We need a linear guide carriage for people who build small routers, bench lathes and laser cutters. It runs along a profiled steel rail and the machine table bolts on top. We'd sell it without the rail, about 100,000 a year. The rail exists and won't change: 20 mm wide, 15.5 mm high, with a plain 15.3 mm waist. It has four ground grooves of 1.63 mm radius, each 1.7 mm wide and facing out at 45 degrees. They are centred 10.13 mm either side of the middle, at 9.77 and 15.23 mm above the rail's base. The table fixes the rest: top face 28 mm above the rail's base and 59 mm wide, locating edge 19.5 mm out from the rail's side (both ±0.1 mm), and two M6 threads 49 mm apart across the rail.

It should survive an occasional 10 kN knock straight down, up or sideways, and run 3,000 km at 1.5 kN. Turning moments are shared between several carriages, so ignore those. Keep it under 60 mm long overall and 200 g, with at least 5 mm free underneath. Unloaded and greased, it should slide with less than 10 N. Expect wood dust and fine chips from every side, including below, and −10 to 70 °C. Customers grease it with an M6 x 0.75 nipple at either end, and a few want an M4 nipple in the side. Nothing may fall out in the post or when someone pulls it off the rail.

We're a precision machining and grinding shop with our own moulding presses. One real limit: our groove grinder can't cut longer than six groove diameters in one go.

**Design reasoning**

## What the rail and the 10 kN knock decide

The rail's 1.63 mm grooves suit a 3.175 mm (1/8 inch) ball: 1.63 / 3.175 = 0.513, a close fit that still rolls. Four rows of balls then sit 10.1 mm either side of the middle, 5.4 mm apart in height. The upper rows take downward load, the lower rows lifting load, and both rows of one leg take side load. Each case loads two rows at 45°.

A raceway should ease off at its ends, so that a ball takes up its load gradually. I count only the balls in the straight part between. The grinder limits that part to 6 × 3.26 = 19.6 mm. I use 19.4 mm, which holds six balls when they are evenly spaced.

- Load per ball: 10,000 / (2 × 6 × cos 45°) = 1,180 N.
- Contact pressure in this groove: about 395 × 1,180^⅓ = 4,170 MPa, against the usual 4,200 MPa limit for hardened steel. Uneven sharing between the balls could use up that margin of under 1%.

With 4.8 mm of easing at each end, the steel body is 29 mm long.

## Options weighed

| Choice | Option | At the brief's limits | Verdict |
|---|---|---|---|
| Body length | 24 mm | Four full balls a row: 1,770 N each, 4,780 MPa | Dents |
| | **29 mm** | Six: 4,170 MPa | Taken |
| | 35 mm | At least seven, but about 34 g heavier, and too long for one grinding cut | Too heavy |
| Ball return | Plastic sleeve in the leg, 0.8 mm wall | Needs a 5.2 mm hole, leaving 0.2 mm of steel under the lower bore | Too thin |
| | **Plain 3.6 mm bore** | Leaves 1.0 mm | Taken |
| Keeping balls in off the rail | Wire along each row | Needs a slot in the rail, which has none | Does not fit |
| | Chain with 0.8 mm spacers | Only four full balls a row | Dents |
| | **Fixed strips beside the rows** | Full row of balls | Taken |

## A bridge that holds the legs together

A 10 kN lift pulls each bolt up with 5 kN and pushes each leg outward with 5 kN. The bridge over the rail is 9.6 mm thick, and 9.0 mm under two shallow recesses in the top.

- Moment: 5 kN × (24.5 − 10.1) mm + 5 kN × (16.9 − 3.8) mm = 138 N·m.
- Stress: 138,000 / (29 × 9² / 6) = 350 MPa in bending, plus 5,000 / (29 × 9) = 19 MPa in tension.

This ignores any help from the table, but also the notch at the channel's 1.5 mm corners, which must be worked out before release. The body therefore needs a hard skin for the balls and a tough core for the bridge. Case-hardening steel 16MnCr5 gives both, with a core yield of roughly 600 MPa. The recesses leave three lands, so less of the top has to be ground.

## Turning the balls without a step

Each circuit holds 24 balls. The two 29 mm straights hold 18.3 and the two turns 6.2, which leaves about 0.4 of a ball free. The bores and turns are 3.6 mm wide, 0.43 mm more than a ball.

A moulded cap on each end forms the outside of the turns. In each cap, one small guide per leg forms the inside of both its turns. The return bores are splayed by 9° about the end screw; without that they would break into the seat that locates the cap.

A step would hinder the balls. Bosses on the cap therefore sit in seats in the body with 0.1 mm of play a side. The bore mouths are opened by 0.2 mm a side, which covers it for balls entering the body. Balls entering a cap may still meet an edge of up to 0.2 mm, as the guides have play too. The turns need a lead-in there, which isn't in the model yet; smooth running is then to be tested.

## Balls that stay in off the rail

An upper strip and two lower strips narrow the openings beside the rows to 2.80 and 2.74 mm, against a 3.175 mm ball. Centred in their play, they clear the loaded balls by 0.2 mm; the rail pushes the lower strips outward, which leaves about 0.1 mm. All three float in sockets in the caps. Lugs on the lower strips rest over ledges in the caps and stop them tipping away from the balls.

For the post, a plastic keeper takes the place of the rail's head. The rail pushes it out when the carriage is fitted.

## Grease in, dust out

Each cap has a threaded brass port. Grease runs along a 1.5 mm channel that the body's end closes, down the back of each guide, and out midway between the two turns. One nipple thus reaches all four circuits from either end. Blind side ports have a 0.8 mm floor that the user pierces for an M4 nipple.

Rubber lips wipe the rail's whole profile at both ends, and its waist along both sides underneath. Each is bent back by only 0.15 mm, to limit drag.

## Pieces, materials and processes

| Piece | Count | Material | Process, and what it asks |
|---|---|---|---|
| Body | 1 | 16MnCr5 | Forged, milled, case hardened, blackened, ground; one section along the travel, channel open at both ends |
| End cap | 2 | PA6-GF30 | Moulded round the port nut; 0.5° draft, thick places cored out |
| Port nut | 2 | Brass C360 | Turned from bar |
| Return guide | 4 | Acetal | Moulded; flat back, no undercut |
| Upper retainer | 1 | Acetal | Moulded; lead-ins on its tabs |
| Lower retainer | 2 | PA6-GF30 | Moulded; must bear the heat of rubber moulding |
| Bottom seal | 2 | Nitrile rubber | Moulded onto the lower retainer; one section |
| Seal plate | 2 | Steel DC01, 0.5 mm | Stamped, blackened; webs wider than the sheet's thickness |
| End seal | 2 | Nitrile rubber | Moulded onto the plate |
| Port plug | 2 | Steel 23MnB4 | Cold headed, thread rolled, hardened |
| Keeper | 1 | Polypropylene | Moulded; hollow |

Bought: 96 balls, sorted a few microns oversize for preload, four M2 x 6 cap screws and four M2 x 14 end screws.

## Order of assembly

1. Lay balls in the turns of each cap and seat two guides over them; grease holds them.
2. Screw the rear cap to the body with two cap screws.
3. Slide in the upper retainer, the lower retainers with their seals, and the keeper.
4. Stand the body on end and fill the rows and return bores.
5. Fit the front cap, which catches the free ends of the strips, with the other two cap screws.
6. Add the end seals and their screws, tightened on a rail so that the lips centre. Grease, and fit the plugs.
7. Slide the carriage off the rail onto its keeper.

## Check against the brief

| Target | Verdict |
|---|---|
| Fit to the rail; two M6, 49 mm apart; 59 mm wide | Met as drawn: rows match the rail's grooves, 0.25 mm clear each side of its head; holes at ±24.5 mm, edges at ±29.5 mm |
| Height 28 and offset 19.5, ±0.1 mm | Right as drawn; the ground tolerance is to be tested |
| 10 kN in any direction | Not shown: 4,170 MPa, but the contact is then about 2.4 mm wide on a 1.7 mm rail groove, which raises it. Calculate this, then test; above 4,200 MPa the raceway ends must be eased less, so that the balls there carry more. The 12.7 kN in the specification also counts on the balls in the eased ends |
| 3,000 km at 1.5 kN | To be tested: with an estimated 7.2 kN rating, (7.2 / 1.5)³ × 50 km = 5,500 km |
| Under 60 mm long | Met: 53.4 mm over the plug heads |
| Under 200 g | Met as drawn: about 196 g, see below; the drawing must keep grease and tolerances within the last 4 g |
| 5 mm free underneath | Met: 6 mm |
| Under 10 N to slide | To be tested: the lips press with an estimated 4.3 N in all, so about 6 N even at a friction of 1.4; preload adds some |
| Dust from every side | To be tested: lips at both ends and below |
| −10 to 70 °C | To be tested; within the usual range of these plastics and nitrile |
| M6 x 0.75 grease port at both ends | Met: 6.7 mm of thread in each |
| M4 nipple at the side | To be tested: only a plain 3.3 mm pilot hole, which the user pierces and threads |
| Nothing falls out | To be tested, see below |
| Grinding cut up to six groove diameters | Met on the straight part: 19.4 of 19.6 mm; the eased ends need their own cuts |
| 100,000 a year | Open: grinding and ball-filling times are still to be estimated |

**Mass.** The body is 19.3 cm³ × 7.85 = 151 g and all the rest 45 g, which makes 196 g. With 9 mm flanges and legs that widen upward it would be about 218 g. Saving 20 g over the channel would thin the bridge by 4.3 mm and raise its bending stress to well over 1,000 MPa, past the core's yield, so I keep the steel there. Instead, the flanges are 5.6 mm thick at the bolts, the flanks of the legs are almost upright, their feet are bevelled, and the room for each bolt head is 14 mm long. In the knock, against the core's yield of roughly 600 MPa, what is left sees:

- Flange, at 5 kN a bolt: 5,000 × (24.5 − 19.5) / (29 × 5.6² / 6) = 165 MPa in bending.
- M6 thread, 5.0 mm long, about as in a standard nut: 5,000 / (π × 4.9 × 5.0 × 0.75) = 87 MPa in shear.
- Root of a leg, at least 9.2 mm thick, in a lift, which bends it most: 5,000 × (12.4 − 3.8 + 14.9 − 10.1) / (29 × 9.2² / 6) = 164 MPa in bending, plus 5,000 / (29 × 9.2) = 19 MPa in tension. The section through the return bore just below still needs its own sum.

**Retention.** At the worst end of its play the lower opening is an estimated 2.97 mm, still 0.2 mm under a ball, or 0.1 mm if both caps also sit off-centre on their bosses. Moulding errors of 0.1 mm on every face would use that up, so strips and caps must be held closer, with the mould tuned to the tight side. Only the end lips hold the keeper, by 0.1 mm; the packing must block its ends.

**Port.** Only about 1.1 mm of plastic covers the port nut, because the M6 thread leaves little height. Glass-filled nylon shrinks little onto the nut, which limits the lasting strain; cracking is to be tested.

**Hardness.** The raceways need about 60 HRC. The load figures depend on it, so the first batch must confirm it.

design.py (build123d, millimetres) builds the pieces and their assembly, and ends with product, the parts list, where each made piece names the folder of its shop programs. Its other words: bodies: what moves as one, the first standing still; joins: how the copies of a body hold; joints: a tree, each at 0 in the pose drawn; followers: pushed along until they touch; order: each copy with the way it comes from, and how far; show: about six seconds of the product at work; part_of: the larger machine; carries: the load of its use; yearly: how many are made in a year; spec: the ratings, loads, sizes and flows of such a product.

FILE: design.py
"""Short flanged ball carriage for a size 20 profile rail, with its shipping keeper in the channel."""
from math import cos, radians, sin, tan

from build123d import *

# Mating rail: low-profile class, size 20 (20 x 15.5), assembled height 28
RAIL_W, RAIL_H, HEIGHT, GROUND_GAP = 20, 15.5, 28, 6
TOP, RAIL_TOP = HEIGHT - GROUND_GAP, RAIL_H - GROUND_GAP
WAIST_W, SHOULDER_H, RAIL_PLAY = 15.3, 1.8, 0.25

# Ball circuits: 1/8 inch balls, two circuits a leg, splayed about the end screw
BALL, GROOVE_R, CONTACT = 3.175, 1.63, 45
ROW_X, ROW_MID, ROW_GAP = 10.1, 6.5, 5.4
BORE, TURN_R, SPLAY = 3.6, 3.25, 9
IN_ROW, IN_TURN = 9, 3

# Body
WIDTH, LENGTH, EDGE, ROOT_R = 59, 29, 0.4, 0.5
LAND_W, RECESS_W, RECESS_DEPTH = 11, 10.5, 0.6
FLANGE_Z, NECK_X, NECK_Z, FOOT_X, FOOT_BEVEL, CORNER, BLEND_R = 16.7, 22.3, 15.5, 21.6, 3.6, 0.9, 2
HOLE_SPAN, HOLE, HOLE_MOUTH = 49, 6, 6.6
SPOT_W, SPOT_L, SPOT_R, SPOT_Z = 10, 14, 4, 16.4  # room for a bolt head under each flange; its length saves weight
CHANNEL_W, CHANNEL_H, CHANNEL_R = RAIL_W + 2 * RAIL_PLAY, 12.4, 1.5  # the bridge above it bears the lifting load
STEP_X, STEP_H = 13.6, 1.1  # step for the lower retainer
MOUTH = 4  # chamfer of raceways and return bores
CROWN, CROWN_L = 0.02, 4.8  # each raceway eases off at both ends, so that a ball takes up its load gently
SCREW_X, SCREW, SCREW_L, SCREW_HOLE = 18.8, 2, 14, 2.2
CAP_SCREW_X, CAP_SCREW_Z, CAP_SCREW_L = 10, 17.4, 6  # they hold the cap's grease duct shut
SEAT_D, SEAT_DEPTH, PILOT, CHIP_ROOM = 3.8, 1.2, 1.6, 1.2  # each pilot goes three pitches past its thread
TAP_DEPTH, CAP_TAP_DEPTH = 6, 2 * SCREW  # from the body's end, for end screws and cap screws

# End cap and port nut
CAP_W, CAP_H, CAP_L, CAP_R, FOOT_R, DRAFT = 42, 21.2, 8.7, 1.6, 1.4, 0.5
PORT_Z, PORT, PORT_PITCH = 16, 6, 0.75  # takes an M6 x 0.75 grease nipple
NUT_D, NUT_L, NUT_GROOVE_D, NUT_GROOVE_W = 8, 7.7, 7.2, 1.5
NUT_RELIEF = 1  # room for the run-out of the plug's thread
SIDE_PORT, SIDE_AT = 3.3, 5  # pilot hole for an M4 grease nipple
SIDE_DEPTH, SIDE_SKIN, WELL_L, WELL_DEPTH = 4, 0.8, 4.4, 6  # the user pierces its floor, into a well of the grease duct
WALL, CORE_DEPTH, LEG_CORE_DEPTH, CORE_R = 1.3, 6, 2.4, 0.8
PIN_RISES, PIN_DEPTH = (6, 3.2, -4), 5  # core pins above and below each end screw
DUCT_Z, DUCT_W, DUCT_DEPTH = 14.4, 1.5, CAP_L - NUT_L
SCOOP_AT, BOSS_H = 3.3, 1
FIT, LEAD = 0.1, 0.25  # play a side and lead-in of moulded pieces
GUIDE_R, GUIDE_W, GUIDE_DUCT, OIL_HOLE, OIL_DEPTH = 2, 3.8, 1.4, 1, 2.8
GATE_ROOM, GATE_ROOM_W, GATE_ROOM_DEPTH = 0.7, 2, 1.1  # pocket in the cap beside each guide's gate

# Retainers
STRIP_L, TENON_L, TAIL_L, FOOT_TOP = LENGTH - 2 * FIT, 2.8, CAP_L, STEP_H - 2 * FIT
KEEP_R, KEEP_H = 1.8, 6.2  # their curved edges, and the opening between upper and lower
WEB_Z, WEB_T, TAB_X, TAB_W, TAB_LEAD, RIB_X, RIB_W = 11.3, 1.2, 6, 3, 0.35, 9.1, 1.6
TAIL_X, TENON_X, DOVETAIL_W, DOVETAIL_ANGLE = 9.1, 12, 1.7, 60  # both slide into the caps with play
CREST_Z, LUG_L, LEDGE_Z = 3.5, 1, 2.5  # a lug over a ledge of each cap keeps the lower crest from tipping off the balls

# Seals and port plug
SEAL_W, SEAL_H, SEAL_T, SEAL_R, SEAL_EDGE = 41.6, 21, 2.3, 0.8, 0.3
PLATE_T, LIP_W, MOAT_W, MOAT_END, NOTCH_W, SCREW_RECESS = 0.5, 1.2, 1, 1.8, 9.8, 4.8
PLATE_GAP, PLUG_HOLE, MOAT_DEPTH = 1.1, 6.5, 0.9
LIP_GRIP, LIP_LAND, LIP_ROOT = 0.15, 0.3, 0.6  # the rail bends each lip back by LIP_GRIP
WIPER_BACK, WIPER_ROOT, WIPER_Z = 8.8, 0.8, 1.6  # slanted lips of the bottom seals
ROOM_Z, ROOM_TOP = 1.3, 2.7  # the room that they bend into
HEAD_D, HEAD_H, HEAD_RIM, HEAD_FLAT, SOCKET = 8, 3, 0.7, 5.6, 4
SOCKET_DEPTH, PLUG_L = 2.2, 7.7

# Shipping keeper
KEEPER_L, KEEPER_Z, ARCH_W, ARCH_Z = LENGTH + 2 * CAP_L, 3.8, 7.6, 5.4
HOLLOW_W, HOLLOW_H, END_WALL = 13.6, 4.2, 1.6
KEEPER_PLAY, NOSE, NOSE_L = 0.05, 0.3, 1  # its tapered ends open the lips

SIDES = (1, -1)
CIRCUITS = [(side, level) for side in SIDES for level in SIDES]
SCREWS = [(side * SCREW_X, ROW_MID) for side in SIDES]
CAP_SCREWS = [(side * CAP_SCREW_X, CAP_SCREW_Z) for side in SIDES]
TAPPED = [(SCREWS, TAP_DEPTH), (CAP_SCREWS, CAP_TAP_DEPTH)]
HOLES = [(side * HOLE_SPAN / 2, 0) for side in SIDES]
HALVES = [Rot(Z=0), Rot(Z=180)]
ENDS = [half * Plane.XZ.offset(LENGTH / 2).location for half in HALVES]  # front, rear; z points outward
UP = (Align.CENTER, Align.MIN)


def off_row(side, level, distance=0, angle=0):
    """Place in the cross-section, at a distance outward from the centre of a loaded row."""
    return (side * (ROW_X + distance * cos(radians(angle))),
            ROW_MID + level * (ROW_GAP / 2 + distance * sin(radians(angle))))


ROWS = [off_row(*circuit) for circuit in CIRCUITS]
RACEWAYS = [off_row(*circuit, BALL / 2 - GROOVE_R, CONTACT) for circuit in CIRCUITS]
RAIL_GROOVES = [off_row(*circuit, GROOVE_R - BALL / 2, CONTACT) for circuit in CIRCUITS]
RETURNS = [off_row(*circuit, 2 * TURN_R, SPLAY) for circuit in CIRCUITS]
# Each turn's x axis points from the loaded row to the return bore
TURNS = [Location(off_row(side, level, TURN_R, SPLAY), 90 - side * (90 - level * SPLAY)) for side, level in CIRCUITS]
GUIDE_X, GUIDE_TOP = off_row(1, 1, TURN_R, SPLAY)
GUIDE_SPAN = 2 * (GUIDE_TOP - ROW_MID)
WELL_X = CAP_W / 2 - SIDE_DEPTH - SIDE_SKIN - DUCT_W / 2
PITCH, TURN_STEP = LENGTH / IN_ROW, 180 / IN_TURN


def both_sides(half):
    """A symmetric outline from the corners of its right half."""
    return [*half, *[(-x, y) for x, y in reversed(half)]]


def rail_section(grow, grooves=True):
    """The rail's head and waist, grown all round."""
    x, waist, low, high = RAIL_W / 2, WAIST_W / 2, ROW_MID - SHOULDER_H / 2, ROW_MID + SHOULDER_H / 2
    corners = [(waist, -GROUND_GAP), (waist, low - (x - waist)), (x, low), (x, high), (x - (RAIL_TOP - high), RAIL_TOP)]
    with BuildSketch(mode=Mode.PRIVATE) as section:
        Polygon(*both_sides(corners), align=None)
        offset(amount=grow, kind=Kind.INTERSECTION if grooves else Kind.ARC)
        if grooves:
            with Locations(*RAIL_GROOVES):
                Circle(GROOVE_R - grow, mode=Mode.SUBTRACT)
    return section.sketch


def end_outline(width=SEAL_W, height=SEAL_H, top_r=SEAL_R, opening=None):
    """Outline of an end seal or a cap; an opening for the rail leaves two round feet."""
    with BuildSketch(mode=Mode.PRIVATE) as outline:
        with Locations((0, CAP_H / 2)):
            Rectangle(width, height)
        if opening:
            add(opening, mode=Mode.SUBTRACT)
        fillet(outline.vertices().group_by(Axis.Y)[-1], top_r)
        fillet(outline.vertices().group_by(Axis.Y)[0], FOOT_R)
    return outline.sketch


def dovetail(play=0):
    """Section of a lower retainer's tail or tenon about its own middle, or with play on every face, of its socket."""
    x, low, top = DOVETAIL_W / 2 + play / tan(radians(DOVETAIL_ANGLE / 2)), FIT - 2 * play, FOOT_TOP + play
    with BuildSketch(mode=Mode.PRIVATE) as section:
        Polygon(*both_sides([(x - (top - low) / tan(radians(DOVETAIL_ANGLE)), low), (x, top)]), align=None)
    return section.sketch


def rail_room():
    """Room for the rail, and beside its waist for the lips of the bottom seals."""
    with BuildSketch(mode=Mode.PRIVATE) as room:
        add(rail_section(RAIL_PLAY))
        Polygon(*both_sides([(WIPER_BACK, -STEP_H), (WIPER_BACK, ROOM_Z), (WAIST_W / 2, ROOM_TOP)]), align=None)
    return room.sketch


def cap_opening(draft=0):
    """A cap's opening, with a groove each side for a lower retainer's tail."""
    with BuildSketch(mode=Mode.PRIVATE) as opening:
        add(rail_room())
        with GridLocations(2 * TAIL_X, 0, 2, 1):
            add(dovetail(FIT))
        offset(amount=draft, kind=Kind.INTERSECTION)
    return opening.sketch


def flank(stock=0):
    """Corners of the body's right flank, from the foot up to the flange's edge."""
    return [(FOOT_X - FOOT_BEVEL - stock, -stock), (FOOT_X, FOOT_BEVEL), (NECK_X, NECK_Z), (WIDTH / 2 - CORNER, FLANGE_Z),
            (WIDTH / 2 + stock, FLANGE_Z + CORNER + stock)]


def make_body():
    """Case hardened and blackened; then the top lands, the reference edge at +x and the four raceways are ground bright."""
    with BuildPart() as body:
        with BuildSketch(Plane.XZ) as section:
            Polygon(*both_sides([*flank(), (WIDTH / 2, TOP)]), align=None)
            fillet(section.vertices().filter_by_position(Axis.Y, CORNER, FLANGE_Z), BLEND_R)
            RectangleRounded(CHANNEL_W, 2 * CHANNEL_H, CHANNEL_R, mode=Mode.SUBTRACT)
            RectangleRounded(2 * STEP_X, 2 * STEP_H, ROOT_R, mode=Mode.SUBTRACT)
        extrude(amount=LENGTH / 2, both=True)
        chamfer(body.edges().group_by(Axis.Z)[-1], EDGE)
        with BuildSketch(Plane.XZ), Locations((0, TOP)), GridLocations(LAND_W + RECESS_W, 0, 2, 1):
            RectangleRounded(RECESS_W, 2 * RECESS_DEPTH, ROOT_R)
        extrude(amount=LENGTH / 2, both=True, mode=Mode.SUBTRACT)
        with Locations(*ENDS):
            with Locations(*RACEWAYS):
                CounterSinkHole(GROOVE_R, MOUTH / 2, LENGTH / 2, 90)
                Cone(GROOVE_R, GROOVE_R + CROWN, CROWN_L, align=(Align.CENTER, Align.CENTER, Align.MAX), mode=Mode.SUBTRACT)
            with Locations(*RETURNS):
                CounterSinkHole(BORE / 2, MOUTH / 2, LENGTH / 2, 90)
            with Locations(*SCREWS):
                Hole(SEAT_D / 2, SEAT_DEPTH)
            for places, depth in TAPPED:
                with Locations(*places):
                    Hole(SCREW / 2, depth)
                    Hole(PILOT / 2, depth + CHIP_ROOM)
        with BuildPart(mode=Mode.SUBTRACT) as spots:
            with BuildSketch(), GridLocations(HOLE_SPAN + SPOT_W, 0, 2, 1):
                RectangleRounded(2 * SPOT_W, SPOT_L, SPOT_R)
            extrude(amount=SPOT_Z)
            fillet(spots.edges().group_by(Axis.Z)[-1], ROOT_R)
        with Locations(Pos(Z=TOP), Pos(Z=SPOT_Z) * Rot(X=180)), Locations(*HOLES):
            CounterSinkHole(HOLE / 2, HOLE_MOUTH / 2, (TOP - SPOT_Z) / 2, 90)
    return body.part


def turn_pocket():
    """The room of one turn and of the guide in it: a wheel with a round rim."""
    with BuildPart(mode=Mode.PRIVATE) as pocket:
        with BuildSketch():
            SlotCenterToCenter(2 * TURN_R, BORE)
            split(bisect_by=Plane.YZ)
        revolve(axis=Axis.Y)
    return pocket.part


def make_port_nut():
    """Moulded into the cap, where its knurl and groove hold it; its outer face lies on z = 0."""
    with BuildPart() as nut:
        with BuildSketch():
            Circle(NUT_D / 2)
        extrude(amount=-NUT_L)
        with BuildSketch(Plane.XY.offset(-NUT_L / 2)):
            Circle(NUT_D / 2)
            Circle(NUT_GROOVE_D / 2, mode=Mode.SUBTRACT)
        extrude(amount=NUT_GROOVE_W / 2, both=True, mode=Mode.SUBTRACT)
        CounterBoreHole(PORT / 2, PLUG_HOLE / 2, NUT_RELIEF, NUT_L)
    return nut.part


def make_end_cap():
    """Glass-filled, so that it shrinks little round the port nut; its inner face lies on z = 0."""
    outer, nut = Plane.XY.offset(CAP_L), make_port_nut()
    with BuildPart() as cap:
        extrude(end_outline(CAP_W, CAP_H, CAP_R), CAP_L, taper=DRAFT)
        # Rail opening. The edges of a relief steer each ball off the rail; the blunt scoop begins behind it
        with BuildSketch():
            add(cap_opening())
            with Locations((0, ROW_MID)):
                Rectangle(CHANNEL_W, KEEP_H)
        extrude(amount=SCOOP_AT, mode=Mode.SUBTRACT)
        loft([Pos(Z=SCOOP_AT) * cap_opening(), outer * cap_opening((CAP_L - SCOOP_AT) * tan(radians(DRAFT)))],
             ruled=True, mode=Mode.SUBTRACT)
        # Turn pockets, guide seats and grease duct
        with Locations(*TURNS):
            add(turn_pocket(), mode=Mode.SUBTRACT)
        with Locations((0, ROW_MID)), GridLocations(2 * GUIDE_X, 0, 2, 1):
            Cylinder(GUIDE_R + FIT, GUIDE_SPAN, rotation=(90, 0, 0), mode=Mode.SUBTRACT)
        with BuildSketch():
            with Locations((0, DUCT_Z)):
                SlotCenterToCenter(2 * WELL_X, DUCT_W)
            with Locations((0, GUIDE_TOP)), GridLocations(2 * GUIDE_X, 0, 2, 1):
                Rectangle(DUCT_W, DUCT_Z - GUIDE_TOP, align=UP)
        extrude(amount=DUCT_DEPTH, mode=Mode.SUBTRACT)
        # A groove in each seat shares the grease evenly between its two turns
        with BuildSketch(), Locations((0, ROW_MID)), GridLocations(2 * GUIDE_X, 0, 2, 1):
            Rectangle(OIL_HOLE, GUIDE_SPAN)
        extrude(amount=OIL_DEPTH, mode=Mode.SUBTRACT)
        # A pocket in each seat clears the vestige of the guide's gate
        with BuildSketch(), Locations((0, ROW_MID)), GridLocations(2 * GUIDE_X + GUIDE_W / 2 + GATE_ROOM, 0, 2, 1):
            RectangleRounded(GUIDE_W / 2 + GATE_ROOM, GATE_ROOM_W, ROOT_R)
        extrude(amount=GATE_ROOM_DEPTH, mode=Mode.SUBTRACT)
        # A well at each end of the duct reaches behind the side port
        with BuildSketch(), Locations((0, PORT_Z)), GridLocations(2 * WELL_X, 0, 2, 1):
            SlotOverall(WELL_L, DUCT_W, rotation=90)
        extrude(amount=WELL_DEPTH, taper=DRAFT, mode=Mode.SUBTRACT)
        # Sockets for the three retainers
        with BuildSketch():
            with Locations((0, WEB_Z)), GridLocations(2 * TAB_X, 0, 2, 1):
                Rectangle(TAB_W + 2 * FIT, WEB_T + 2 * FIT)
            with GridLocations(2 * TENON_X, 0, 2, 1):
                add(dovetail(FIT))
        extrude(amount=TENON_L + FIT, mode=Mode.SUBTRACT)
        # Ledges for the lugs of the lower retainers
        with Locations((0, LEDGE_Z)):
            Box(2 * ROW_X, ROW_MID - LEDGE_Z, LUG_L, align=(*UP, Align.MIN), mode=Mode.SUBTRACT)
        # Bridge and legs are cored out under the seal plate
        shelf = GUIDE_TOP + BORE / 2 + WALL
        for left, right, low, high, depth in (
                (NUT_D / 2 + WALL, WELL_X - DUCT_W / 2 - WALL, shelf, CAP_H - WALL, CORE_DEPTH),
                (CHANNEL_W / 2 + WALL, SCREW_X - SCREW_HOLE / 2 - WALL, WALL, shelf - WALL, LEG_CORE_DEPTH)):
            with BuildSketch(outer), Locations((0, low)), GridLocations(left + right, 0, 2, 1):
                RectangleRounded(right - left, high - low, CORE_R, align=UP)
            extrude(amount=-depth, taper=2 * DRAFT, mode=Mode.SUBTRACT)
        with BuildSketch(outer), Locations(*SCREWS), Locations(*[(0, rise) for rise in PIN_RISES]):
            Circle(CORE_R)
        extrude(amount=-PIN_DEPTH, taper=DRAFT, mode=Mode.SUBTRACT)
        # Its top corners are cored out from the inner face
        left, right, low = WELL_X + DUCT_W / 2 + WALL, CAP_W / 2 - WALL, RETURNS[0][1] + BORE / 2 + WALL
        with BuildSketch(), Locations((0, low)), GridLocations(left + right, 0, 2, 1):
            RectangleRounded(right - left, CAP_H - WALL - low, CORE_R, align=UP)
        extrude(amount=SIDE_AT - SIDE_PORT / 2 - WALL, taper=2 * DRAFT, mode=Mode.SUBTRACT)
        # Room of the port nut, and holes for the cap screws
        with Locations((0, PORT_Z, CAP_L)):
            CounterBoreHole((PORT - PORT_PITCH) / 2, NUT_GROOVE_D / 2, NUT_L)
            add(nut, mode=Mode.SUBTRACT)
        with Locations(*CAP_SCREWS):
            Hole(SCREW_HOLE / 2)
        # A blind port in each side
        with Locations((0, PORT_Z, SIDE_AT)), GridLocations(CAP_W, 0, 2, 1):
            Cylinder(SIDE_PORT / 2, 2 * SIDE_DEPTH, rotation=(0, 90, 0), mode=Mode.SUBTRACT)
        # Locating bosses round the screw holes
        with BuildSketch(), Locations(*SCREWS):
            Circle(SEAT_D / 2 - FIT)
            Circle(SCREW_HOLE / 2, mode=Mode.SUBTRACT)
        extrude(amount=-BOSS_H)
        chamfer(cap.edges().group_by(Axis.Z)[0].group_by(SortBy.RADIUS)[-1], LEAD)
        with Locations(*SCREWS):
            Cone(SCREW_HOLE / 2, SCREW_HOLE / 2 + FIT, CAP_L, align=(Align.CENTER, *UP), mode=Mode.SUBTRACT)
    return cap.part


def make_return_guide():
    """Inner wall of both turns of a leg; grease runs down its back and out midway between them."""
    with BuildPart() as guide:
        Cylinder(GUIDE_R, 2 * GUIDE_SPAN, rotation=(90, 0, 0))
        Box(GUIDE_W, 2 * GUIDE_SPAN, GUIDE_R, align=(Align.CENTER, *UP), mode=Mode.INTERSECT)
        for turn, level in zip(TURNS, SIDES):
            with Locations(Pos(-GUIDE_X, -ROW_MID) * turn):
                Torus(TURN_R, BORE / 2, rotation=(90, 0, 0), mode=Mode.SUBTRACT)
                with Locations((0, level * (BORE / 2 - FIT + GUIDE_SPAN / 2))):
                    Box(GUIDE_SPAN, GUIDE_SPAN, GUIDE_SPAN, mode=Mode.SUBTRACT)
        Cylinder(GUIDE_DUCT / 2, 2 * GUIDE_SPAN, rotation=(90, 0, 0), mode=Mode.SUBTRACT)
        Hole(OIL_HOLE / 2)
    return guide.part


def make_upper_retainer():
    """Keeps both upper rows in their raceways; its tabs sit in the caps."""
    low = ROW_MID + KEEP_H / 2
    with BuildPart() as retainer:
        with BuildSketch(Plane.XZ):
            with Locations((0, WEB_Z)):
                Rectangle(2 * RIB_X, WEB_T)
            with Locations((0, low)), GridLocations(2 * RIB_X - RIB_W, 0, 2, 1):
                Rectangle(RIB_W, CHANNEL_H - 2 * FIT - low, align=UP)
            with Locations(*ROWS):
                Circle(KEEP_R, mode=Mode.SUBTRACT)
            add(rail_section(RAIL_PLAY), mode=Mode.SUBTRACT)
        extrude(amount=STRIP_L / 2, both=True)
        with Locations((0, 0, WEB_Z)), GridLocations(2 * TAB_X, 0, 2, 1):
            Box(TAB_W, STRIP_L + 2 * TENON_L, WEB_T)
        ends = retainer.edges().group_by(Axis.Y)
        chamfer(ends[0] + ends[-1], TAB_LEAD)
    return retainer.part


def make_lower_retainer():
    """Keeps one lower row in its raceway and carries a bottom seal; a tail, a tenon and a lug lie in each cap."""
    with BuildPart() as retainer:
        for x, length in ((TENON_X, TENON_L), (TAIL_X, TAIL_L)):
            with BuildSketch(Plane.XZ), Locations((x, 0)):
                add(dovetail())
            extrude(amount=STRIP_L / 2 + length, both=True)
            ends = retainer.edges().group_by(Axis.Y)
            chamfer(ends[0] + ends[-1], LEAD)
        with BuildSketch(Plane.XZ):
            with Locations((0, FIT)):
                Rectangle(CHANNEL_W / 2 - FIT, CREST_Z - FIT, align=Align.MIN)
                Rectangle(TENON_X + DOVETAIL_W / 2, FOOT_TOP - FIT, align=Align.MIN)
        extrude(amount=STRIP_L / 2, both=True)
        with BuildSketch(Plane.YZ) as lugs:
            with Locations((0, LEDGE_Z + FIT)):
                Rectangle(STRIP_L + 2 * LUG_L, CREST_Z - LEDGE_Z - FIT, align=UP)
            chamfer(lugs.vertices().group_by(Axis.Y)[0], TAB_LEAD)
        extrude(amount=ROW_X)
        with BuildSketch(Plane.XZ), Locations(*ROWS):
            Circle(KEEP_R)
        extrude(amount=STRIP_L / 2 + LUG_L, both=True, mode=Mode.SUBTRACT)
        extrude(Plane.XZ * rail_room(), STRIP_L / 2 + TAIL_L, both=True, mode=Mode.SUBTRACT)
    return retainer.part

def make_bottom_seal():
    """A bead that is bonded all along the lower retainer, with a tapered lip that leans on the rail's waist."""
    waist = WAIST_W / 2 - FIT  # the lip pushes the retainer back through its play, and reaches further by as much
    tip, bead, end = waist - LIP_GRIP, waist + RAIL_PLAY, LENGTH / 2 + CAP_L
    with BuildPart() as seal:
        with BuildSketch(Plane.XZ):
            Polygon((bead, FIT), (WIPER_BACK, FIT), (WIPER_BACK, FOOT_TOP), (bead + WIPER_ROOT, FOOT_TOP),
                    (tip + LIP_LAND, WIPER_Z), (tip, WIPER_Z), (bead, FOOT_TOP), align=None)
        extrude(amount=end + SEAL_T - 2 * LIP_LAND, both=True)
        # Its ends are mitred to lie on the backs of the end lips
        mitre = [(WIPER_BACK, end + PLATE_T), (WAIST_W / 2 + LIP_ROOT, end + PLATE_T),
                 (WAIST_W / 2 - LIP_GRIP, end + SEAL_T - LIP_LAND), (0, end + SEAL_T - LIP_LAND)]
        with BuildSketch():
            Polygon(*mitre, *[(x, -y) for x, y in reversed(mitre)], align=None)
        extrude(amount=ROOM_TOP, mode=Mode.INTERSECT)
    return seal.part

def make_seal_plate():
    """Steel back of the end seal."""
    with BuildPart() as plate:
        with BuildSketch():
            add(end_outline(opening=rail_section(PLATE_GAP, grooves=False)))
            with Locations(*SCREWS):
                Circle(SCREW_HOLE / 2, mode=Mode.SUBTRACT)
            with Locations((0, PORT_Z)):
                Circle(PLUG_HOLE / 2, mode=Mode.SUBTRACT)
        extrude(amount=PLATE_T)
    return plate.part


def make_end_seal():
    """Rubber facing of the seal plate, with a wiper lip that a moat lets bend."""
    face, lip = Plane.XY.offset(SEAL_T), rail_section(-LIP_GRIP)
    with BuildPart() as seal:
        extrude(Pos(Z=PLATE_T) * end_outline(), SEAL_T - PLATE_T)
        chamfer(seal.edges().group_by(Axis.Z)[-1], SEAL_EDGE)
        extrude(end_outline(opening=lip), SEAL_T, mode=Mode.INTERSECT)
        # The lip's back slopes, down to the feet
        loft([Pos(Z=PLATE_T) * rail_section(LIP_ROOT), Pos(Z=SEAL_T - LIP_LAND) * lip], ruled=True, mode=Mode.SUBTRACT)
        with BuildSketch(face):
            add(rail_section(LIP_W - LIP_GRIP + MOAT_W, grooves=False))
            add(rail_section(LIP_W - LIP_GRIP, grooves=False), mode=Mode.SUBTRACT)
            split(bisect_by=Plane.ZX.offset(MOAT_END))
        extrude(amount=-MOAT_DEPTH, mode=Mode.SUBTRACT)
        # Recesses that let the plug and the screws bear on the plate
        with BuildSketch(face):
            with Locations((0, PORT_Z + NOTCH_W / 2)):
                SlotCenterToCenter(NOTCH_W, NOTCH_W, rotation=90)
            with Locations((0, ROW_MID)), GridLocations(2 * SCREW_X + SCREW_RECESS, 0, 2, 1):
                SlotCenterToCenter(SCREW_RECESS, SCREW_RECESS)
        extrude(amount=-SEAL_T, mode=Mode.SUBTRACT)
    return seal.part


def make_port_plug():
    """Button head on a rolled M6 x 0.75 thread; it bears on z = 0."""
    r, neck, lead = PORT / 2, (PORT - 0.65 * PORT_PITCH) / 2, 0.6 * PORT_PITCH
    rim, flat = (HEAD_D / 2, HEAD_RIM), (HEAD_FLAT / 2, HEAD_H)
    with BuildPart() as plug:
        with BuildSketch(Plane.XZ):
            with BuildLine():
                Polyline(flat, (0, HEAD_H), (0, -PLUG_L), (r - lead, -PLUG_L), (r, lead - PLUG_L), (r, -PORT_PITCH),
                         (neck, -PORT_PITCH), (neck, 0), (HEAD_D / 2, 0), rim)
                TangentArc(rim, flat, tangent=(0, 1))
            make_face()
        revolve(axis=Axis.Z)
        with BuildSketch(Plane.XY.offset(HEAD_H)):
            RegularPolygon(SOCKET / 2, 6, major_radius=False)
        extrude(amount=-SOCKET_DEPTH, mode=Mode.SUBTRACT)
    return plug.part


def make_keeper():
    """Hollow plastic stand-in for the rail's head; the rail pushes it out when the carriage is fitted."""
    with BuildPart() as keeper:
        for y, taper in ((KEEPER_L / 2, NOSE), (KEEPER_L / 2 - NOSE_L, 0), (NOSE_L - KEEPER_L / 2, 0), (-KEEPER_L / 2, NOSE)):
            with BuildSketch(Plane.XZ.offset(y)):
                add(rail_section(-KEEPER_PLAY - taper))
        loft(ruled=True)
        Box(ARCH_W, KEEPER_L, ARCH_Z, align=(Align.CENTER, *UP), mode=Mode.SUBTRACT)
        split(bisect_by=Plane.XY.offset(KEEPER_Z))
        with BuildSketch(Plane.XY.offset(KEEPER_Z)):
            RectangleRounded(HOLLOW_W, KEEPER_L - 2 * END_WALL, CORE_R)
        extrude(amount=HOLLOW_H, taper=2 * DRAFT, mode=Mode.SUBTRACT)
    return keeper.part


def make_screw(length=SCREW_L):
    """ISO 7045 pan head with a cross recess."""
    head_h = 0.8 * SCREW
    with BuildPart() as screw:
        with BuildSketch():
            Circle(SCREW)
        extrude(amount=head_h)
        fillet(screw.edges().group_by(Axis.Z)[-1], head_h / 2)
        with BuildSketch():
            Circle(SCREW / 2)
        extrude(amount=-length)
        with BuildSketch(Plane.XZ, Plane.YZ):
            Polygon(*both_sides([(SCREW / 8, head_h / 4), (0.6 * SCREW, head_h)]), align=None)
        extrude(amount=SCREW / 8, both=True, mode=Mode.SUBTRACT)
    return screw.part


def make_ball():
    with BuildPart() as ball:
        Sphere(BALL / 2)
    return ball.part


def circuit_places(turn):
    """The balls of one circuit in their running order: loaded row, front turn, return bore, rear turn."""
    row = [Pos(-TURN_R, 0, k * PITCH - LENGTH / 2) for k in range(IN_ROW)]
    bend = [Pos(Z=LENGTH / 2) * Rot(Y=k * TURN_STEP) * Pos(-TURN_R) for k in range(IN_TURN)]
    return [Plane.XZ.location * turn * Rot(Y=angle) * place for angle in (0, 180) for place in row + bend]


if __name__ == "__main__":
    cap, nut, guide, ball = make_end_cap(), make_port_nut(), make_return_guide(), make_ball()
    lower_retainer, bottom_seal = make_lower_retainer(), make_bottom_seal()
    plate, seal, plug = make_seal_plate(), make_end_seal(), make_port_plug()
    end_screw, cap_screw = make_screw(), make_screw(CAP_SCREW_L)
    assembly = Compound(children=[
        Location() * make_body(),  # Body-1
        *[end * cap for end in ENDS],  # End cap
        *[end * Pos(0, PORT_Z, CAP_L) * nut for end in ENDS],  # Port nut
        *[end * Pos(*at, CAP_L - CORE_DEPTH) * cap_screw for end in ENDS for at in CAP_SCREWS],  # Cap screw
        *[end * Pos(0, ROW_MID) * half * Pos(GUIDE_X) * guide for end in ENDS for half in HALVES],  # Return guide
        *[place * ball for turn in TURNS for place in circuit_places(turn)],  # Ball
        Location() * make_upper_retainer(),  # Upper retainer-1
        *[half * lower_retainer for half in HALVES],  # Lower retainer
        *[half * bottom_seal for half in HALVES],  # Bottom seal
        *[end * Pos(Z=CAP_L) * plate for end in ENDS],  # Seal plate
        *[end * Pos(Z=CAP_L) * seal for end in ENDS],  # End seal
        *[end * Pos(*at, CAP_L + PLATE_T) * end_screw for end in ENDS for at in SCREWS],  # End screw
        *[end * Pos(0, PORT_Z, CAP_L + PLATE_T) * plug for end in ENDS],  # Port plug
        Location() * make_keeper(),  # Keeper-1
    ])

HALF_LOOP, LOOPS = IN_ROW + IN_TURN, range(len(TURNS))
FRONT, REAR, LEFT, RIGHT = [0, -1, 0], [0, 1, 0], [-1, 0, 0], [1, 0, 0]
OVERMOULDS = [("End cap-1", "Port nut-1", REAR), ("End cap-2", "Port nut-2", FRONT),
              ("End seal-1", "Seal plate-1", FRONT), ("End seal-2", "Seal plate-2", REAR),
              ("Bottom seal-1", "Lower retainer-1", LEFT), ("Bottom seal-2", "Lower retainer-2", RIGHT)]


def balls(*steps, loops=LOOPS):
    """Names of the balls at these steps of the circuits."""
    return [f"Ball-{2 * HALF_LOOP * loop + step + 1}" for loop in loops for step in steps]


bodies, followers = {"carriage": [], "keeper": ["Keeper-1"]}, []
joints = [{"name": "travel", "type": "slide", "on": "carriage", "moves": "keeper", "at": [0, 0, ROW_MID], "axis": FRONT,
           "range": [-LENGTH - SEAL_T, KEEPER_L + SEAL_T], "comes_out": True}]  # the keeper comes out at the rear too
OVERRUN = 4 / 3  # pitches that a row or turn runs before its leading ball must change course
for n in LOOPS:
    for first, angle, row, turn in ((0, 0, f"loaded row {n + 1}", f"front turn {n + 1}"),
                                    (HALF_LOOP, 180, f"return row {n + 1}", f"rear turn {n + 1}")):
        half = Plane(Plane.XZ.location * TURNS[n] * Rot(Y=angle))
        bodies[row] = balls(*range(first, first + IN_ROW), loops=[n])
        bodies[turn] = balls(*range(first + IN_ROW, first + HALF_LOOP), loops=[n])
        joints += [{"name": row, "type": "slide", "on": "carriage", "moves": row, "range": [0, OVERRUN * PITCH],
                    "at": half.origin - half.x_dir * TURN_R, "axis": half.z_dir},
                   {"name": turn, "type": "hinge", "on": "carriage", "moves": turn, "range": [0, OVERRUN * TURN_STEP],
                    "at": half.origin + half.z_dir * LENGTH / 2, "axis": half.y_dir}]
    train = [f"{part} {n + 1}" for part in ("front turn", "return row", "rear turn", "loaded row")]
    followers += [{"joint": ahead, "between": [bodies[ahead][0], bodies[behind][-1]], "pushed": True}
                  for behind, ahead in zip(train, train[1:])]

product = {
    "name": "Flanged linear guide carriage, size 20, short",
    "yearly": 100000,
    "part_of": "machine axis on a size 20 profile rail",
    "pieces": {
        # The body is black but for its ground faces
        "Body": {"folder": "body", "material": "case-hardening steel 16MnCr5", "finish": "ground steel"},
        "End cap": {"folder": "end_cap", "material": "PA6-GF30", "finish": "#4dbb82 plastic"},
        "Port nut": {"folder": "port_nut", "material": "brass C360", "finish": "brass",
                     "threads": [{"male": False, "d": PORT, "pitch": PORT_PITCH,
                                  "from": [0, 0, -NUT_RELIEF], "to": [0, 0, -NUT_L]}]},
        "Return guide": {"folder": "return_guide", "material": "acetal (POM)", "finish": "#4dbb82 plastic"},
        "Upper retainer": {"folder": "upper_retainer", "material": "acetal (POM)", "finish": "black plastic"},
        "Lower retainer": {"folder": "lower_retainer", "material": "PA6-GF30", "finish": "black plastic"},
        "Bottom seal": {"folder": "bottom_seal", "material": "rubber NBR", "finish": "black rubber"},
        "Seal plate": {"folder": "seal_plate", "material": "steel DC01", "finish": "blackened steel"},
        "End seal": {"folder": "end_seal", "material": "rubber NBR", "finish": "black rubber"},
        "Port plug": {"folder": "port_plug", "material": "bolt steel 23MnB4", "finish": "blackened steel",
                      "threads": [{"male": True, "d": PORT, "pitch": PORT_PITCH,
                                   "from": [0, 0, -PORT_PITCH], "to": [0, 0, -PLUG_L]}]},
        "Keeper": {"folder": "keeper", "material": "PP", "finish": "black plastic"},
        # Balls are sorted some microns oversize for preload, and drawn at their nominal size
        "Ball": {"bought": f"BALL {BALL}"},
        # Screws and plugs go in with thread-locking compound, which also seals the plugs
        "Cap screw": {"bought": f"ISO7045 M{SCREW}x{CAP_SCREW_L}", "finish": "blackened steel"},
        "End screw": {"bought": f"ISO7045 M{SCREW}x{SCREW_L}", "finish": "blackened steel"},
    },
    "bodies": bodies,
    "joins": [[outer, insert, "overmould"] for outer, insert, _ in OVERMOULDS],
    "joints": joints,
    "followers": followers,
    "order": [
        # These are moulded over their inserts, not pushed on
        *[{"group": f"moulded {outer}", "steps": [{"put": [insert]}, {"put": [outer], "from": way, "travel": 10}]}
          for outer, insert, way in OVERMOULDS],
        # Grease keeps balls and guides in a cap until it is on the body
        *[{"group": group, "steps": [
            {"put": [f"@moulded End cap-{n}"]},
            *[{"put": balls(first + k), "from": way, "travel": 10} for k in range(1, IN_TURN)],
            {"put": [f"Return guide-{2 * n - 1}", f"Return guide-{2 * n}"], "from": way, "travel": 10}]}
          for n, group, first, way in ((1, "front cap", IN_ROW, REAR), (2, "rear cap", HALF_LOOP + IN_ROW, FRONT))],
        {"put": ["Body-1"]},
        {"put": ["@rear cap"], "from": REAR, "travel": 15},
        {"put": ["Cap screw-3", "Cap screw-4"], "from": REAR, "travel": 15},
        {"put": ["Upper retainer-1"], "from": FRONT, "travel": 40},
        *[{"put": [f"@moulded Bottom seal-{n}"], "from": FRONT, "travel": 50} for n in (1, 2)],
        # The keeper holds the loaded rows and backs the upper retainer until the front cap is on
        {"put": ["Keeper-1"], "from": FRONT, "travel": 55},
        *[{"put": balls(k, HALF_LOOP + IN_ROW - k), "from": FRONT, "travel": 45} for k in range(IN_ROW + 1)],
        {"put": ["@front cap"], "from": FRONT, "travel": 15},
        {"put": ["Cap screw-1", "Cap screw-2"], "from": FRONT, "travel": 15},
        # The end screws are tightened on a rail, which centres the lips
        *[{"put": copies, "from": way, "travel": 20} for n, way in ((1, FRONT), (2, REAR)) for copies in
          ([f"@moulded End seal-{n}"], [f"End screw-{2 * n - 1}", f"End screw-{2 * n}"], [f"Port plug-{n}"])],
    ],
    "show": [{"move": {"travel": 2 * PITCH, **{f"front turn {n + 1}": TURN_STEP for n in LOOPS}}, "seconds": 1.5},
             {"move": {"travel": 30}, "seconds": 1.5},
             {"move": {"travel": -30}, "seconds": 2},
             {"move": {"travel": 0}, "seconds": 1}],
    # The ratings hold for lifting and side loads too, and pass through the balls into the rail
    "carries": [{"on": ["Body-1"], "newtons": 7200}],
    "spec": {"size": [WIDTH, None, TOP], "grams": 196, "mates": [["Body-1", "M6"], ["Port nut-1", "M6x0.75"]],
             "loads": [{"on": "Body-1", "newtons": 12700, "way": [0, 0, -1], "at": [0, 0, TOP]}],
             "flows": [{"of": "grease", "in": [0, -LENGTH / 2 - DUCT_DEPTH, PORT_Z], "bore": 0.5,
                        "out": [GUIDE_X, -LENGTH / 2 - (GUIDE_R + OIL_DEPTH) / 2, ROW_MID + level * (GUIDE_SPAN - BORE) / 2]}
                       for level in SIDES]},
}
